We build a low-priced inverter welder in which three equal transformers share the load in the fan's draught. We need a high-frequency ferrite transformer that mounts on the rectifier board, takes pulses from the inverter and feeds the rectifier diodes.

1. Volume is 100,000 a year. Cost matters a great deal.
2. Input: 310 V pulses of alternating polarity from a full bridge at 100 kHz.
3. Output: two equal halves with a common centre tap, each giving 53 to 65 V. Together they supply 34 A after the diodes. The ratio must be the same in every unit, as three share the current.
4. Losses: 12 W at most, in fan air of up to 40 °C.
5. The inverter's switches have little voltage to spare, so leakage between input and output must be low.
6. Reinforced insulation between input and output, a 3,000 V test, and 8 mm creepage from bare input metal to the output.
7. Board: two rows of seven places at 5.0 mm pitch, rows 25.0 mm apart, holes 1.3 to 1.4 mm. The second rear place from the right has no hole. Front places 1 and 2 take one output end, 3 to 5 the centre tap, 6 and 7 the other end. Pins must reach 6 mm below the board's top face, to pass a copper bar.
8. The input connects to two 2.5 mm holes in the inverter board, 70 mm above the rectifier board and over the transformer's rear edge.
9. Room: 48 mm wide, 38 mm deep and 55 mm above the board, input connections aside.
10. Mass: 180 g at most. Only the soldered pins hold it, through 10 g shocks.
11. It must stand dust and damp, and must not buzz.
12. We wind, tape, solder, varnish and test in-house. Our suppliers cover mouldings, pressed and machined metal, ferrites, wire, plating, adhesives, films and printed goods.

---

## What the numbers ask for

I size for 38 A rectified, which leaves about a tenth over the 34 A asked. At full pulse width each output half conducts half the time, so it carries 38 x 0.71 = 27 A rms. The input pulse is 38 x 4/21 = 7.24 A, for which I allow 7.3 A.

The mechanical case is a 10 g shock sideways. At 160 g that is 16 N, acting about 26 mm above the board. The part tips about its feet, and the far row of six pins stands about 23 mm from that edge: 16 x 26 / 23 / 6 = 3 N of pull a pin.

## Core, turns and attitude

| Choice | Taken | Alternative | Why it loses |
|---|---|---|---|
| Attitude | Upright, legs vertical | Lying flat | The core pair is 47.2 mm long and 43 mm wide; lying flat, neither side fits the 38 mm depth |
| Centre leg | Round, 14.8 mm, 172 mm² | 12.5 mm, 123 mm² | 0.30 T at 21 turns, too near saturation at about 0.35 T hot |
| Turns | 21 to 4 + 4 | 16 to 3 + 3 | 0.28 T; core loss rises with about the 2.5th power of flux, so it doubles |
| | | 26 to 5 + 5 | Six 0.85 mm strands over five turns, plus one for the helix, need 30.6 mm bare; the winding room is 29 mm |
| Coil order | Output between two parts of the input | Input all inside | The field between the windings peaks higher, so leakage rises |
| Input insulation | Triple-insulated wire | Enamelled wire with margins | 4 mm margins at both ends leave 21 mm; the output needs 25.5 mm bare |

Peak flux density is 310 / (4 x 100,000 x 21 x 0.000172) = 0.21 T. The outer legs total 171 mm² and see almost the same.

## Filling the window

The window is 32.5 mm across. From the tube's 9 mm radius outward:

- **Inner input, 1.75 mm:** 11 turns in two layers. Five strands of 0.8 mm over insulation need 26 of 29 mm, counting one extra turn for the helix.
- **Barrier, 0.36 mm:** six layers of tape.
- **Output halves, 1 mm each:** four turns of six 0.85 mm strands, with 0.12 mm of tape between the halves.
- **Second barrier, 0.36 mm.**
- **Outer input, 1.75 mm:** 10 turns, needing 24 of 25 mm. A 2 mm margin tape above it carries the output's ends over its edge.
- **Wrap, 0.36 mm.**

The coil ends at 15.7 mm radius, 0.55 mm clear of the outer legs.

Input copper is 1.41 mm², so 7.3 A gives 5.2 A/mm². Each output half has 3.4 mm², so 27 A gives 7.9 A/mm². That is high and relies on the fan.

## Keeping mains away from the output

The input wire runs unbroken from tip to tip, and the crossover between its two parts is the same wire. Its only bare metal is the two lead tips, about 29 mm above the output's highest strands once they are soldered in at 70 mm. Bringing the input to rear pins would add a harness and joints, and put bare mains metal on the rectifier board.

The barriers back up the wire's own insulation. The outer barrier is notched where the output bundles leave, and there the 2 mm margin tape lies between them and the outer input. Where the crossover arches over the output's top edge, the wire's insulation does the work alone, as it does at the front rail slots, where the centre-tap strands pass under the outer input's lower edge.

## Getting 27 A to the board

The centre tap leaves from the first turns at the bottom. Two strands of each half go down a rail slot to each of pins 3, 4 and 5. The finishes leave through two notches in the top brim, come down outside the wrap and divide between pins 1 and 2, and pins 6 and 7. Slots are 2 mm wide, for two strands side by side.

An end pin carries 13.5 A. If its copper coat alone (0.076 mm²) carries this over 2 mm, it loses about 0.1 W. Feet hold the lowest solder 1.8 mm off the board.

## Locating a brittle core in a brittle bobbin

The bobbin fills 32.6 of the window's 33.2 mm height. Its bore is 15.3 mm at mid-length and opens to 15.65 mm. Ribs and rails flank the yokes with 0.3 mm a side at the closest, so the core cannot turn. Epoxy ties the bobbin to the upper core half only, so its growth in heat does not prise the halves apart. There is no pin at the undrilled place, so the part cannot go in reversed.

## Materials and processes at 100,000 a year

| Piece | Material | Process | What it asks of the shape |
|---|---|---|---|
| Core halves | MnZn ferrite | Pressed along the legs, fired, leg faces ground | No undercuts, one grinding plane, room for 1% firing scatter |
| Bobbin | Phenolic | Moulded in a hot tool with two slides | Draft; slots open front and rear |
| Pins | Steel wire, coppered and tinned | Cut, pointed, knurled, plated | Plain round; light press |
| Windings | Copper wire | Wound in place, ends dip-soldered | Round former |
| Tapes | Polyester | Wound in place | Convex outline |
| Joint and rib dabs | Epoxy | Dispensed, baked | Joints open to the needle |
| Label | Polyester film | Die-cut | Plain outline |

Phenolic is chosen because it does not melt in the solder dip. Wire, tape, heat-shrink, epoxy and varnish are bought.

## Order of assembly

1. Press 13 pins into the deflashed bobbin.
2. Wind the inner input, barrier, both output halves with tape between, second barrier, outer input, margin and wrap.
3. Wrap the output ends on their pins and dip them. Twist, sleeve and tin the input leads, and glue them in the rear notch.
4. Fit the core halves from below and above with a thin film of epoxy on the leg faces, then tape round both.
5. Dab the leg joints and rib ends, varnish, bake and label.
6. Test ratio, phasing, inductance and withstand voltage.

## Check against the brief

| Need | Verdict |
|---|---|
| Cost | Not costed; every shaped piece suits volume tooling |
| 53 to 65 V a half, equal ratio | Met: 310 x 4/21 = 59 V, fixed by whole turns |
| 34 A | Sized for 38 A; heating to be tested |
| 12 W loss at 40 °C | To be tested; estimate about 10 W at the half-width pulses of a normal arc. Missed at full width: ferrite takes about 8 W (20.4 cm³ at 0.4 W/cm³) and copper 4 W before skin effect. The buyer must say whether the limit applies there; if so, it needs litz and a lower-loss ferrite |
| Low leakage | To be tested |
| Reinforced insulation, 3,000 V | Missed at the crossover, which needs a sleeve; elsewhere by the wire's rating, to be tested on wound parts |
| 8 mm creepage | Met: about 29 mm to the output's strands, and 20 mm to the core, with the tips soldered in at 70 mm |
| Board pattern, 6 mm reach | Met: 7 mm |
| Input holes 70 mm up | Met: the sleeves end about 79 mm up, so the leads have about 9 mm to spare; the tips are 2 mm across |
| 48 x 38 x 55 mm | Met: about 43.4 x 33 x 49.5 mm |
| 180 g | Met by estimate, 160 g; ferrite is 20.4 cm³ x 4.8 = 98 g, copper about 43 g, the rest about 19 g |
| 10 g shock | To be tested: 3 N pull a pin |
| Dust, damp, buzz | Varnished and bonded; to be tested |

Weak spots, the first two still open:

- The output strands are about four skin depths thick, which raises their loss. Litz wire would cut it, but costs more and fills the window less well. The choice waits on the 12 W limit.
- Solder wraps at 59 V to each other stand only about 1.2 mm apart at the closest. The creepage they need in dust and damp must be worked out before release, and the wraps moved apart or potted if varnish does not cover it.
- A flange moulded 0.2 mm oversize, at 32.0 mm, clears the smallest fired window, 32.18 mm, by 0.18 mm in all.
- Pins press into brittle phenolic with 0.01 mm interference, so first samples need checks for cracks and pull-out.

One more I do not accept: the input's crossover is unsleeved and bends on an inner radius of about 2.1 mm, where a crack in its insulation would put mains on the welding output. Until that is cured, the need for reinforced insulation is missed. Before release, room must be found over the output's edge for a sleeve that withstands the 3,000 V by itself, and wound parts must pass the test with it. Still to be worked out are the sleeve's wall, as the five strands rise with only about 0.4 mm between them, how far its ends must run down behind the barriers, and how it passes the input leads beside it. The model still lacks both the sleeve and the room for it.

design.py (build123d, millimetres) builds the pieces and their assembly, and ends with product, the parts list, where each made piece names the folder of its shop programs. Its other words: joins: how the copies of a body hold; order: each copy with the way it comes from, and how far; part_of: the larger machine; in_place: wound, tied or threaded where it sits; yearly: how many are made in a year; spec: the ratings, loads, sizes and flows of such a product; tools: tool points with their payload; harnesses: wires and cables with their ends, holds and runs, cut to length.

FILE: design.py
"""EER43x15 ferrite transformer for an inverter welder: 21 turns to 4 + 4, upright, 7 + 6 pins."""
from math import pi, radians, sqrt, tan

from build123d import *


# Core half
CORE_W, CORE_T, CORE_H, CORE_CORNER = 43, 15, 23.6, 0.5
WINDOW_MOUTH = 32.4  # over the chamfered edges of the outer legs
LEG_D, YOKE_H, WINDOW_D = 14.8, 7, 32.5  # leg and window as ETD44; the outer legs together match the centre leg

# Bobbin; it and all that is wound on it have z = 0 on top of the lower flange
BORE_D, TUBE_R, SEAT_D = 15.3, 9, 31.8  # the seats are the flanges inside the core's window
WIND_W, LOWER_FLANGE, UPPER_FLANGE = 29, 2.1, 1.5
FLANGE_D, FLANGE_X, FLANGE_Y = 35.2, 31.6, 31.2
CHANNEL = 7.8  # from the axis to the ribs and rails that flank the yokes
RIB_T, RIB_H, BRIM_ROOT, BRIM_EDGE = 1.5, 6, 4.4, 2.4
NOTCH_X, NOTCH_W, NOTCH_ROOT = 9.6, 4.6, 10.6
RECESS_W, RECESS_DEPTH = 10, 0.6  # in the front brim's edge
REAR_NOTCH_W = 11.8
RAIL_L, RAIL_Y, RAIL_H, RAIL_CHAMFER = 40, 14.5, 5.2, 2
WALL_Y, WALL_H, FOOT_L, FOOT_H = 10.6, 5.2, 2.4, 1
SLOT_W = 2
SLOT_ROOT, SLOT_RAMP = 7.6, 3.2
DRAFT, FINE_DRAFT = 1, 0.6

# Pins: the board pattern of upright EER bobbins, 2 x 7 at 5.0, rows 25.0 apart
PINS, PIN_PITCH, ROW_Y = 7, 5, 12.5
PIN_D, PIN_OUT, PIN_POINT = 1, 13.2, 0.3
PIN_COPPER_UM, PIN_TIN_UM = 25, 5  # cladding on the steel; the pin's diameter is taken over both
PIN_IN, PIN_LEAD_IN = 3.4, 0.1  # the knurled end
HOLE_D, HOLE_MOUTH = 0.99, 1.5  # cored; the press is light, as phenolic is brittle, and the knurl holds
PIN_X = [(i - (PINS - 1) / 2) * PIN_PITCH for i in range(PINS)]
HOLE_PLACES = [(x, y) for y in (-ROW_Y, ROW_Y) for x in PIN_X]
KEY_PLACE = (PIN_X[-2], ROW_Y)  # no pin here and no hole in the board, so the part goes in one way only
PIN_PLACES = [place for place in HOLE_PLACES if place != KEY_PLACE]
SLOT_X = [x + PIN_PITCH / 2 for x in PIN_X[:-1]]

# Ratings and windings; the primary is split round the secondary
VOLTS, HZ, PRIMARY_AMPS, SECONDARY_AMPS = 310, 100000, 7.3, 27  # pulse peaks; the last is rms at full width
INNER_TURNS, OUTER_TURNS, SECONDARY_TURNS = 11, 10, 4
WIRE, STRANDS = 0.85, 6  # each secondary half: 3.4 mm2 of enamelled wire
# The primary is triple-insulated wire, reinforced insulation to IEC 61558-1 annex K, unbroken from tip to tip.
# It needs no creepage margins: its only bare metal, the tips, stands 38 above the coil
PRIMARY_WIRE, PRIMARY_OVER, PRIMARY_STRANDS = 0.6, 0.8, 5  # copper, and over the insulation
PRIMARY_MM2 = PRIMARY_STRANDS * pi * PRIMARY_WIRE**2 / 4

# Coil build from the tube outward, with each layer's inside radius; the windings' rooms allow 9% for lay and laps
PRIMARY_T, SECONDARY_T = 1.75, 1  # two layers in each part of the primary, 26 and 24 wide
BARRIER_T, LAYER_TAPE_T = 0.36, 0.12  # six and two layers of polyester tape
OUTER_HIGH, MARGIN_W = 25, 2  # a margin carries the secondary's ends over the outer primary's edge
INNER_BARRIER_R = TUBE_R + PRIMARY_T
SECONDARY_A_R = INNER_BARRIER_R + BARRIER_T
LAYER_TAPE_R = SECONDARY_A_R + SECONDARY_T
SECONDARY_B_R = LAYER_TAPE_R + LAYER_TAPE_T
OUTER_BARRIER_R = SECONDARY_B_R + SECONDARY_T
OUTER_R = OUTER_BARRIER_R + BARRIER_T
COIL_WRAP_R = OUTER_R + PRIMARY_T
BED_Z = OUTER_HIGH + MARGIN_W
BULGE = 1.2  # margin and wrap ride over the outer primary's ends, behind the core
CROSS_FROM, CROSS_SKEW, CROSS_PITCH = 68, 14, 7  # degrees round the coil, for the primary's crossover

# The secondary's ends, and their soldered wraps on the pins
STRAND_PITCH, STRAND_ROW, STRAND_BEND, STRAND_STAGGER = 0.95, 1.05, 1.3, 0.25
BUNDLE_ANGLE, BUNDLE_R, BUNDLE_KNEE, BUNDLE_RISE, BUNDLE_DROP, BUNDLE_BOW = 35, 17.3, 14.4, 10, 4, 0.5
# Each finish strand: its lane and tier in the bundle, its column and row in the end slot
FINISH_LANES = [(-2, 0, -1, -1), (-1, 0, 1, -1), (0, 0, 1, 0), (1, 0, 1, 1), (0, 1, -1, 0), (2, 1, -1, 1)]
BED_W = 5
TAIL_W, TAIL_Y, TAIL_Z = 1.9, 13.4, -4.4  # where the enamel ends in a slot
TAP_KNEES = {-1: (-0.9, -3.65), 1: (-0.8, -3.15)}  # where the tap strands of each half bend
WRAP_WIRE, WRAP_PITCH, WRAP_ROWS, SOLDER_GAP = 1, 0.9, 3, 0.02
TAP_WRAP_Z, TAP_WRAP_R, TAP_WRAP_LEAN = -7.1, 1.15, 20
END_WRAP_Z, END_WRAP_R, END_WRAP_LEAN = -8.1, 1, 5

# Flying leads
LEAD_D, SLEEVE_D = 2.15, 2.6
TIP_D, TIP_L, TIP_GROOVE = 2, 7, 0.25  # over the solder
TIP_GAP = 0.4  # between the strands before they are dipped
LEAD_X, LEAD_Y, LEAD_KNEE, LEAD_L, LEAD_STRAIGHT, LEAD_LEAN = 4.4, 16.3, 35.5, 32.5, 29.5, 5.5
# Where the primary's strands leave the coil, and the way to where their sleeve begins
START_ROOT, START_WAY = Vector(-LEAD_X, 9.2, WIND_W), Vector(0, 1, 1.4)
FINISH_ROOT, FINISH_WAY = Vector(LEAD_X, 14.1, BED_Z), Vector(0, 0.15, 1.6)
ANCHOR_L, START_L, FINISH_L = 2, 37.4, 37.8  # sleeved lengths below and above the glue in the rear notch

# Core wrap, label, epoxy
CORE_TAPE_T, TAPE_LAP_T, TAPE_LAP_H = 0.18, 0.06, 10.2
LABEL_L, LABEL_W, LABEL_T, LABEL_CORNER = 40, 12, 0.1, 0.5
LEG_DAB, RIB_DAB, YOKE_DAB = (4.4, 6.4, 1.9), (4.4, 5.4, 1.9), (3.2, 3.4, 1.2)  # wide, high, proud
LEG_DAB_X = (CORE_W + WINDOW_MOUTH) / 4
RIB_DAB_X, RIB_DAB_Z, YOKE_DAB_X, YOKE_DAB_Z = 15.6, 52.2, -7.7, 54.3

COIL_Z = PIN_OUT + RAIL_H
CORE_Z = COIL_Z + (WIND_W + UPPER_FLANGE - LOWER_FLANGE) / 2
UP, DOWN = (0, 0, 1), (0, 0, -1)
ON_BASE = (Align.CENTER, Align.CENTER, Align.MIN)


def depth(radius, x):
    """How far in front of or behind the axis a layer lies at x."""
    return sqrt(radius**2 - x**2)


def make_core_half(stock=0):
    """The ground leg faces lie on z = 0, the yoke above them."""
    with BuildPart() as core:
        with Locations((0, 0, -stock)):
            Box(CORE_W, CORE_T, CORE_H + stock, align=ON_BASE)
        fillet(core.edges().filter_by(Axis.Y).group_by(Axis.Z)[-1], CORE_CORNER)
        with BuildSketch(Plane.XY.offset(-stock)):
            Circle(WINDOW_D / 2)
            with Locations((0, -CORE_T / 2)):
                Trapezoid(WINDOW_MOUTH, CORE_T / 2, 45, align=(Align.CENTER, Align.MIN))
            mirror(about=Plane.XZ)
            Circle(LEG_D / 2, mode=Mode.SUBTRACT)
        extrude(amount=CORE_H - YOKE_H + stock, mode=Mode.SUBTRACT)
    return core.part


def winding_room(reach=RAIL_L / 2):
    """The room between the flanges, which opens toward front and rear."""
    rise = reach * tan(radians(FINE_DRAFT))
    with BuildPart() as room:
        with BuildSketch(Plane.YZ):
            Polygon((-reach, -rise), (0, 0), (reach, -rise), (reach, WIND_W + rise), (0, WIND_W),
                    (-reach, WIND_W + rise), align=None)
        extrude(amount=RAIL_L / 2 + 2, both=True)
        Cylinder(TUBE_R, 3 * WIND_W, mode=Mode.SUBTRACT)
    return room.part


def wire_slots(reach=RAIL_L / 2):
    """Six slots a rail, each with a ramp from the winding down to the pins."""
    flare = (reach - SLOT_ROOT) * tan(radians(FINE_DRAFT))
    with BuildPart() as slots:
        with BuildSketch():
            with Locations([(x, 0) for x in SLOT_X]):
                Polygon((-SLOT_W / 2, SLOT_ROOT), (SLOT_W / 2, SLOT_ROOT), (SLOT_W / 2 + flare, reach),
                        (-SLOT_W / 2 - flare, reach), align=None)
        ramp = Vector(0, SLOT_RAMP, -RAIL_H)
        extrude(amount=ramp.length, dir=ramp.normalized())
        mirror(about=Plane.XZ)
        Cylinder(TUBE_R, 2 * RAIL_H, mode=Mode.SUBTRACT)
    return slots.part


def make_bobbin():
    lean = tan(radians(DRAFT))
    with BuildPart() as bobbin:
        # Pin rails, and standoff walls with a foot at each end
        with BuildSketch() as rail:
            with Locations((0, CHANNEL)):
                Rectangle(RAIL_L, RAIL_Y - CHANNEL, align=(Align.CENTER, Align.MIN))
            chamfer(rail.vertices().group_by(Axis.Y)[-1], RAIL_CHAMFER)
        extrude(amount=-RAIL_H, taper=DRAFT)
        with BuildSketch():
            with Locations((0, CHANNEL)):
                Rectangle(RAIL_L, WALL_Y - CHANNEL, align=(Align.CENTER, Align.MIN))
        extrude(amount=-(RAIL_H + WALL_H + FOOT_H), taper=DRAFT)
        with Locations((0, WALL_Y, -(RAIL_H + WALL_H + FOOT_H))):
            Box(RAIL_L - 2 * FOOT_L, WALL_Y, 2 * FOOT_H, mode=Mode.SUBTRACT)
        mirror(about=Plane.XZ)
        # Lower flange
        with BuildSketch():
            Circle(SEAT_D / 2)
            Rectangle(RAIL_L, 2 * WALL_Y, mode=Mode.INTERSECT)
        extrude(amount=-LOWER_FLANGE)
        # Upper flange: a seat for the yoke, two ribs and two sloping brims
        with BuildSketch(Plane.XY.offset(WIND_W)):
            Circle(FLANGE_D / 2)
            Rectangle(FLANGE_X, FLANGE_Y, mode=Mode.INTERSECT)
            Rectangle(FLANGE_D, 2 * CHANNEL, mode=Mode.SUBTRACT)
            Circle(SEAT_D / 2)
            Rectangle(FLANGE_D, FLANGE_Y, mode=Mode.INTERSECT)
            with Locations((-NOTCH_X, -NOTCH_ROOT), (NOTCH_X, -NOTCH_ROOT)):
                Rectangle(NOTCH_W, FLANGE_Y, align=(Align.CENTER, Align.MAX), mode=Mode.SUBTRACT)
            with Locations((0, -FLANGE_Y / 2)):
                Rectangle(RECESS_W, 2 * RECESS_DEPTH, mode=Mode.SUBTRACT)
        extrude(amount=RIB_H, taper=DRAFT)
        with BuildSketch(Plane.YZ.shift_origin((0, 0, WIND_W))):
            Polygon((0, UPPER_FLANGE), (CHANNEL, UPPER_FLANGE), (CHANNEL + RIB_H * lean, RIB_H), (0, RIB_H), align=None)
            Polygon((CHANNEL + RIB_T, BRIM_ROOT), (FLANGE_Y / 2, BRIM_EDGE), (FLANGE_Y / 2, RIB_H),
                    (CHANNEL + RIB_T - RIB_H * lean, RIB_H), align=None)
            mirror(about=Plane.YZ)
        extrude(amount=FLANGE_X, both=True, mode=Mode.SUBTRACT)
        # Rear notch for the primary's ends
        with BuildSketch(Plane.XY.offset(WIND_W + RIB_H)):
            with Locations((0, CORE_T / 2)):
                Rectangle(REAR_NOTCH_W, FLANGE_Y, align=(Align.CENTER, Align.MIN))
        extrude(amount=-RIB_H, taper=DRAFT, mode=Mode.SUBTRACT)
        # Tube, and a bore that widens from its middle to both ends
        Cylinder(TUBE_R, WIND_W + UPPER_FLANGE, align=ON_BASE)
        mouth = BORE_D / 2 + (WIND_W / 2 + LOWER_FLANGE) * tan(radians(FINE_DRAFT))
        with BuildSketch(Plane.XZ):
            Polygon((0, -LOWER_FLANGE), (mouth, -LOWER_FLANGE), (BORE_D / 2, WIND_W / 2),
                    (mouth, WIND_W + UPPER_FLANGE), (mouth + RIB_H * lean, WIND_W + RIB_H), (0, WIND_W + RIB_H), align=None)
        revolve(axis=Axis.Z, mode=Mode.SUBTRACT)
        add([winding_room(), wire_slots()], mode=Mode.SUBTRACT)
        # Cored pin holes
        with Locations((0, 0, -RAIL_H)), Locations(HOLE_PLACES):
            Cylinder(HOLE_D / 2, PIN_IN, align=ON_BASE, mode=Mode.SUBTRACT)
            Cone(HOLE_MOUTH / 2, HOLE_D / 2, HOLE_MOUTH - HOLE_D, align=ON_BASE, mode=Mode.SUBTRACT)
    return bobbin.part


def make_pin(diameter=PIN_D):
    with BuildPart() as pin:
        Cylinder(diameter / 2, PIN_OUT + PIN_IN, align=ON_BASE)
        chamfer(pin.edges().sort_by(Axis.Z)[0], PIN_POINT)
        chamfer(pin.edges().sort_by(Axis.Z)[-1], PIN_LEAD_IN)
    return pin.part


def layer(radius, thick, low=0, high=WIND_W, bulge=0, beds=()):
    """The room that one winding or tape fills; the left (-1) or right (1) finish bundle presses a bed into its edge."""
    with BuildPart() as ring:
        with BuildSketch(Plane.XY.offset(low)):
            for r, mode in ((radius + thick, Mode.ADD), (radius, Mode.SUBTRACT)):
                Circle(r, mode=mode)
                if bulge:
                    with Locations((0, 2 * bulge)):
                        Circle(r - bulge, mode=mode)
        extrude(amount=high - low)
        for side in beds:
            with Locations(Pos(0, 0, BED_Z) * Rot(0, 0, side * BUNDLE_ANGLE)):
                Box(BED_W, FLANGE_Y, WIND_W, align=(Align.CENTER, Align.MAX, Align.MIN), mode=Mode.SUBTRACT)
    return ring.part


def strand(path, diameter):
    with BuildPart() as wire:
        with BuildSketch(Plane(path @ 0, z_dir=path % 0)):
            Circle(diameter / 2)
        sweep(path=path)
    return wire.part


def gathered(root, way):
    """The primary's five strands where they are twisted together to enter a sleeve."""
    with BuildPart() as bundle:
        with BuildSketch(Plane(root)):
            Circle(LEAD_D / 2)
        extrude(amount=way.length, dir=way.normalized())
    return bundle.part


def make_inner_primary():
    with BuildPart() as winding:
        add([layer(TUBE_R, PRIMARY_T), gathered(START_ROOT, START_WAY)])
    return winding.part


def make_outer_primary():
    """The parked strands arch aslant over the secondary, side by side; ten turns on, they leave flat under the margin."""
    inner = Vector(TUBE_R + PRIMARY_T / 2, 0, WIND_W).rotate(Axis.Z, CROSS_FROM)
    outer = Vector(OUTER_R + PRIMARY_T / 4, 0, WIND_W).rotate(Axis.Z, CROSS_FROM + CROSS_SKEW)
    with BuildLine() as arch:
        TangentArc(inner, outer, tangent=UP)
        Line(outer, (outer.X, outer.Y, OUTER_HIGH))
    crossover = strand(arch.wire(), PRIMARY_OVER)
    with BuildPart() as winding:
        with Locations((LEAD_X, OUTER_R)):
            Box(PRIMARY_STRANDS * PRIMARY_OVER, OUTER_R, BED_Z, align=ON_BASE)
        add(layer(OUTER_R, PRIMARY_OVER), mode=Mode.INTERSECT)
        add([layer(OUTER_R, PRIMARY_T, high=OUTER_HIGH), gathered(FINISH_ROOT, FINISH_WAY)])
        add([Rot(0, 0, i * CROSS_PITCH) * crossover for i in range(PRIMARY_STRANDS)])
    return winding.part


def finish_path(middle, side, lane, tier, column, row):
    """One strand from the last turn, out through a top notch and down over the wrap into the end slot."""
    def at(out, z):
        return Vector(side * lane * STRAND_PITCH, -out, z).rotate(Axis.Z, side * BUNDLE_ANGLE)

    level = WIND_W - (tier + 0.5) * SECONDARY_T
    knee, front = BUNDLE_KNEE - tier * STRAND_STAGGER, BUNDLE_R - tier * STRAND_ROW
    crest = level + (front - knee) * tan(radians(BUNDLE_RISE))
    slot = (side * (SLOT_X[-1] + column * STRAND_PITCH / 2), row * STRAND_ROW - column * STRAND_STAGGER / 2 - TAIL_Y)
    with BuildLine() as path:
        FilletPolyline(at(depth(middle, lane * STRAND_PITCH), level), at(knee, level), at(front, crest),
                       at(front, WIND_W - BUNDLE_DROP), radius=STRAND_BEND)
        Bezier(at(front, WIND_W - BUNDLE_DROP), at(front, WIND_W - 2 * BUNDLE_DROP), at(front + BUNDLE_BOW, WIND_W / 3),
               (*slot, BUNDLE_DROP), (*slot, 0))
        Line((*slot, 0), (*slot, TAIL_Z))
    return path.wire()


def tap_path(middle, side, x):
    """One strand from the first turn down a rail slot; the outer half's lies in front of the inner half's."""
    y, tail = -depth(middle, x), -TAIL_Y - side * STRAND_PITCH / 2
    upper, lower = TAP_KNEES[side]
    with BuildLine() as path:
        FilletPolyline((x, y, 0), (x, y, upper), (x, tail, lower), (x, tail, TAIL_Z), radius=STRAND_BEND)
    return path.wire()


def secondary(radius, side, beds=()):
    """Four turns with their own ends: two strands start at each of the three tap pins, and all six finish on one side."""
    middle = radius + SECONDARY_T / 2
    paths = [finish_path(middle, side, *lanes) for lanes in FINISH_LANES]
    paths += [tap_path(middle, side, x + hand * STRAND_PITCH / 2) for x in SLOT_X[1:4] for hand in (-1, 1)]
    with BuildPart() as winding:
        add(layer(radius, SECONDARY_T, beds=beds))
        for path in paths:
            add(strand(path, WIRE))
    return winding.part


def make_secondary_a():
    return secondary(SECONDARY_A_R, -1)


def make_secondary_b():
    return secondary(SECONDARY_B_R, 1, beds=[-1])


def make_inner_barrier():
    return layer(INNER_BARRIER_R, BARRIER_T)


def make_layer_tape():
    return layer(LAYER_TAPE_R, LAYER_TAPE_T, beds=[-1])


def make_outer_barrier():
    return layer(OUTER_BARRIER_R, BARRIER_T, beds=[-1, 1])


def make_outer_upper_margin():
    return layer(OUTER_R, PRIMARY_T, OUTER_HIGH, BED_Z, BULGE)


def make_coil_wrap():
    return layer(COIL_WRAP_R, BARRIER_T, bulge=BULGE, beds=[-1, 1])


def pin_wrap(z, radius, lean, rows):
    """Tinned strands that come down a slot in so many rows and go round the pin to its right, filled with solder."""
    with BuildPart() as wrap:
        with BuildSketch(Plane.XZ.rotated((0, lean, 0))):
            with Locations([(radius, (i - WRAP_ROWS // 2) * WRAP_PITCH) for i in range(WRAP_ROWS)]):
                Circle(WRAP_WIRE / 2)
            Rectangle(radius, WRAP_ROWS * WRAP_PITCH, align=(Align.MIN, Align.CENTER))
        revolve(axis=Axis.Z.located(Rot(0, lean, 0)))
        with BuildSketch(Plane((-PIN_PITCH / 2, ROW_Y - TAIL_Y, -RAIL_H - z))) as tail:
            RectangleRounded(TAIL_W, rows * STRAND_ROW, WIRE / 2)
        with BuildSketch(Plane((-PIN_D, 0, 0))):
            RectangleRounded(TAIL_W, TAIL_W, WIRE)
        loft()
        extrude(tail.sketch, amount=RAIL_H + TAIL_Z)
        Hole(PIN_D / 2 + SOLDER_GAP)
    return wrap.part


def make_tap_wrap():
    """Two strands of each half round one pin; the origin is on the pin's axis."""
    return pin_wrap(TAP_WRAP_Z, TAP_WRAP_R, TAP_WRAP_LEAN, 2)


def make_end_wrap():
    """Six strands part under the slot, three to each pin, and solder bridges them; the origin is between the pins."""
    with BuildPart() as wrap:
        add(Pos(PIN_PITCH / 2, 0) * pin_wrap(END_WRAP_Z, END_WRAP_R, END_WRAP_LEAN, 3))
        split(bisect_by=Plane.YZ)
        mirror(about=Plane.YZ)
    return wrap.part


def make_lead_tip(soldered=True):
    """The stripped end of a flying lead: five strands, twisted one turn; solder fills the gap in their middle."""
    with BuildSketch() as strands:
        with BuildLine():
            Spline([Vector(TIP_D / 2 - i % 2 * TIP_GROOVE, 0).rotate(Axis.Z, i * 180 / PRIMARY_STRANDS)
                    for i in range(2 * PRIMARY_STRANDS)], periodic=True)
        make_face()
        if not soldered:
            Circle(TIP_GAP / 2, mode=Mode.SUBTRACT)
    with BuildPart() as tip:
        add(Solid.extrude_linear_with_rotation(strands.face(), (0, 0, 0), (0, 0, TIP_L), -360))
    return tip.part


def make_core_wrap():
    with BuildPart() as wrap:
        with BuildSketch(Plane.XZ):
            RectangleRounded(CORE_W + 2 * CORE_TAPE_T, 2 * (CORE_H + CORE_TAPE_T), CORE_CORNER + CORE_TAPE_T)
            with Locations((-CORE_W / 2 - CORE_TAPE_T, CORE_CORNER - CORE_H)):  # the tape's end laps on the left
                Rectangle(2 * TAPE_LAP_T, TAPE_LAP_H, align=(Align.CENTER, Align.MIN))
            RectangleRounded(CORE_W, 2 * CORE_H, CORE_CORNER, mode=Mode.SUBTRACT)
        extrude(amount=CORE_T / 2, both=True)
    return wrap.part


def make_label():
    with BuildPart() as label:
        with BuildSketch():
            RectangleRounded(LABEL_L, LABEL_W, LABEL_CORNER)
        extrude(amount=LABEL_T)
    return label.part


def on_face(x, z):
    """A place on the core's front face, z pointing out of it."""
    return Plane.XZ.offset(CORE_T / 2).location * Pos(x, z)


def dab(size, place=None):
    """An oval drop of epoxy; given its place, it runs up against the bobbin."""
    wide, high, proud = size
    with BuildPart() as drop:
        with BuildSketch():
            Ellipse(wide / 2, high / 2)
            split(bisect_by=Plane.YZ)
        revolve(axis=Axis.Y)
        Box(2 * wide, 2 * high, proud, align=ON_BASE, mode=Mode.INTERSECT)  # a level crown
        if place:
            add(place.inverse() * Pos(0, 0, COIL_Z) * make_bobbin(), mode=Mode.SUBTRACT)
    return drop.part


def make_leg_dab():
    return dab(LEG_DAB)


def make_left_rib_dab():
    return dab(RIB_DAB, on_face(-RIB_DAB_X, RIB_DAB_Z))


def make_right_rib_dab():
    return dab(RIB_DAB, on_face(RIB_DAB_X, RIB_DAB_Z))


def make_yoke_dab():
    return dab(YOKE_DAB, on_face(YOKE_DAB_X, YOKE_DAB_Z))


def tip_place(side):
    return Location((side * LEAD_X, LEAD_Y, COIL_Z + LEAD_KNEE), (0, side * LEAD_LEAN, 0)) * Pos(0, 0, LEAD_L)


def flying_lead(name, winding, tip, side, root, way, length):
    """One end of the primary: its own twisted strands in heat-shrink, glued with epoxy to a wall of the rear notch."""
    sleeve, out = root + way + (0, 0, COIL_Z), way.normalized()
    end = Plane(tip_place(side))  # the sleeve is smooth, without the ripple of the strands
    # No joint lies at either end: the strands run on into the winding and the tip
    return {"name": name, "after": winding,
            "ends": {"coil": {"on": winding, "by": "lead", "at": list(sleeve), "out": list(out)},
                     "tip": {"on": tip, "drawn": tip, "by": "lead", "at": list(end.origin), "out": list(-end.z_dir)}},
            "holds": {"anchor": {"by": "glue", "on": "Bobbin-1", "at": list(sleeve + ANCHOR_L * out), "along": list(out),
                                 "after": "Coil wrap tape-1"}},
            "runs": [{"via": ["coil", ANCHOR_L, "anchor", length, list(end.origin - LEAD_STRAIGHT * end.z_dir), "tip"],
                      "dressed": True}],
            "cables": [{"kind": f"1x{PRIMARY_MM2:.2f} twisted triple-insulated wire in heat-shrink, 600 V", "d": SLEEVE_D,
                        "from": "coil", "to": "tip", "cores": [[name, "1", "1", "black", PRIMARY_AMPS]]}]}


if __name__ == "__main__":
    core_half, pin, tap_wrap, end_wrap = make_core_half(), make_pin(), make_tap_wrap(), make_end_wrap()
    lead_tip, leg_dab = make_lead_tip(), make_leg_dab()
    coil, core = Pos(0, 0, COIL_Z), Pos(0, 0, CORE_Z)
    assembly = Compound(children=[
        coil * make_bobbin(),  # Bobbin-1
        *[Pos(x, y) * pin for x, y in PIN_PLACES],  # Pin
        coil * make_inner_primary(),  # Inner primary winding-1
        coil * make_inner_barrier(),  # Inner barrier tape-1
        coil * make_secondary_a(),  # Secondary winding A-1
        coil * make_layer_tape(),  # Layer tape-1
        coil * make_secondary_b(),  # Secondary winding B-1
        coil * make_outer_barrier(),  # Outer barrier tape-1
        coil * make_outer_upper_margin(),  # Outer upper margin tape-1
        coil * make_outer_primary(),  # Outer primary winding-1
        coil * make_coil_wrap(),  # Coil wrap tape-1
        *[Pos(x, -ROW_Y, COIL_Z + TAP_WRAP_Z) * tap_wrap for x in PIN_X[2:5]],  # Tap wire wrap
        *[Pos(x, -ROW_Y, COIL_Z + END_WRAP_Z) * end_wrap for x in (SLOT_X[0], SLOT_X[-1])],  # End wire wrap
        *[tip_place(side) * lead_tip for side in (-1, 1)],  # Lead tip
        core * Rot(180, 0, 0) * core_half,  # Core half-1
        core * core_half,  # Core half-2
        core * make_core_wrap(),  # Core wrap tape-1
        *[Rot(0, 0, a) * on_face(x, CORE_Z) * leg_dab for a in (0, 180) for x in (-LEG_DAB_X, LEG_DAB_X)],  # Leg epoxy
        on_face(-RIB_DAB_X, RIB_DAB_Z) * make_left_rib_dab(),  # Left rib epoxy-1
        on_face(RIB_DAB_X, RIB_DAB_Z) * make_right_rib_dab(),  # Right rib epoxy-1
        on_face(YOKE_DAB_X, YOKE_DAB_Z) * make_yoke_dab(),  # Yoke epoxy-1
        Pos(0, 0, CORE_Z + CORE_H + CORE_TAPE_T) * make_label(),  # Label-1
    ])


def made(material, finish, **folders):
    return {name: {"folder": folder, "material": material, "finish": finish} for folder, name in folders.items()}


# Each layer of the coil in the order of winding, and what it is wound on
WOUND_ON = {
    "Inner primary winding-1": "Bobbin-1", "Inner barrier tape-1": "Inner primary winding-1",
    "Secondary winding A-1": "Inner barrier tape-1", "Layer tape-1": "Secondary winding A-1",
    "Secondary winding B-1": "Layer tape-1", "Outer barrier tape-1": "Secondary winding B-1",
    "Outer primary winding-1": "Outer barrier tape-1", "Outer upper margin tape-1": "Outer barrier tape-1",
    "Coil wrap tape-1": "Outer primary winding-1"}
SOLDERED_TO = {
    "End wire wrap-1": ["Pin-1", "Pin-2", "Secondary winding A-1"],
    **{f"Tap wire wrap-{i}": [f"Pin-{i + 2}", "Secondary winding A-1", "Secondary winding B-1"] for i in (1, 2, 3)},
    "End wire wrap-2": ["Pin-6", "Pin-7", "Secondary winding B-1"]}
HALVES = ["Core half-1", "Core half-2"]
# The bobbin is bonded to one half only, so that its growth in heat does not prise the halves apart
DABBED_ON = {**{f"Leg epoxy-{i + 1}": HALVES for i in range(4)},
             **{f"{place} epoxy-1": ["Core half-2", "Bobbin-1"] for place in ("Left rib", "Right rib", "Yoke")}}
ALL_PINS = [f"Pin-{i + 1}" for i in range(len(PIN_PLACES))]

product = {
    "name": "EER43x15 high-frequency ferrite transformer, 21:4",
    "yearly": 100000,
    "part_of": "inverter welder",
    "pieces": {
        **made("bakelite", "black plastic", bobbin="Bobbin"),
        **made("ceramic ferrite MnZn", "#242424 plastic", core_half="Core half"),
        **made("cold-heading steel C10C", "tin", pin="Pin"),
        **made("copper winding", "#d9a520 plastic", inner_primary="Inner primary winding",
               outer_primary="Outer primary winding"),
        **made("copper winding", "copper", secondary_a="Secondary winding A", secondary_b="Secondary winding B"),
        **made("copper winding", "tin", tap_wrap="Tap wire wrap", end_wrap="End wire wrap", lead_tip="Lead tip"),
        # All tapes are adhesive polyester, web for the margin and film for the rest
        **made("insulation winding", "white plastic", outer_upper_margin="Outer upper margin tape"),
        **made("insulation winding", "#e2bc14 plastic", inner_barrier="Inner barrier tape", layer_tape="Layer tape",
               outer_barrier="Outer barrier tape", coil_wrap="Coil wrap tape", core_wrap="Core wrap tape"),
        **made("cast epoxy", "black plastic", leg_dab="Leg epoxy", left_rib_dab="Left rib epoxy",
               right_rib_dab="Right rib epoxy", yoke_dab="Yoke epoxy"),
        **made("polyester film", "white plastic", label="Label"),
    },
    "joins": [
        *[[pin, "Bobbin-1", "press"] for pin in ALL_PINS],
        *[[copy, under, "glue"] for copy, under in WOUND_ON.items()],  # the tapes' adhesive, and varnish
        # Inner and outer primary are one unbroken wire, as is each secondary with its wraps
        *[[wrap, copy, "solder"] for wrap, copies in SOLDERED_TO.items() for copy in copies],  # dipped
        [*HALVES, "glue"],  # a film of epoxy on the three ground faces, wrung out thin
        *[["Core wrap tape-1", half, "glue"] for half in HALVES],
        *[[drop, copy, "glue"] for drop, copies in DABBED_ON.items() for copy in copies],
        ["Label-1", "Core wrap tape-1", "glue"],
    ],
    "harnesses": [
        flying_lead("Primary start", "Inner primary winding-1", "Lead tip-1", -1, START_ROOT, START_WAY, START_L),
        flying_lead("Primary finish", "Outer primary winding-1", "Lead tip-2", 1, FINISH_ROOT, FINISH_WAY, FINISH_L),
    ],
    "order": [
        {"put": ["Bobbin-1"]},
        {"put": ALL_PINS, "from": DOWN, "travel": 15},  # the pinning machine feeds them blunt end first and presses them home
        *[{"put": [copy], "in_place": "wound"} for copy in WOUND_ON],
        {"put": list(SOLDERED_TO), "in_place": "wound"},
        {"put": ["Lead tip-1", "Lead tip-2"], "in_place": "wound"},  # twisted and dipped
        {"put": ["Core half-1"], "from": DOWN, "travel": 40},
        {"put": ["Core half-2"], "from": UP, "travel": 65},  # with epoxy on its leg faces
        {"put": ["Core wrap tape-1"], "in_place": "wound"},
        {"put": list(DABBED_ON), "in_place": "poured"},  # dispensed as a paste that stands free
        {"put": ["Label-1"], "from": UP, "travel": 40},
    ],
    # Watts are this transformer's third of the arc; grams count the wire, not the room that it is wound in
    "spec": {"volts": VOLTS, "amps": PRIMARY_AMPS, "hz": HZ, "watts": 1000, "watts_lost": 10, "cooling": "AF",
             "size": [CORE_W, None, None], "grams": 160, "celsius": [-20, 105],
             "mates": [["Pin-1", "EER upright board pattern, 2 x 7 at 5.0, rows 25.0, keyed by one missing rear pin"]],
             "swap": {"pull": UP, "grip": "Core wrap tape-1", "live": False, "tools": True}},
}
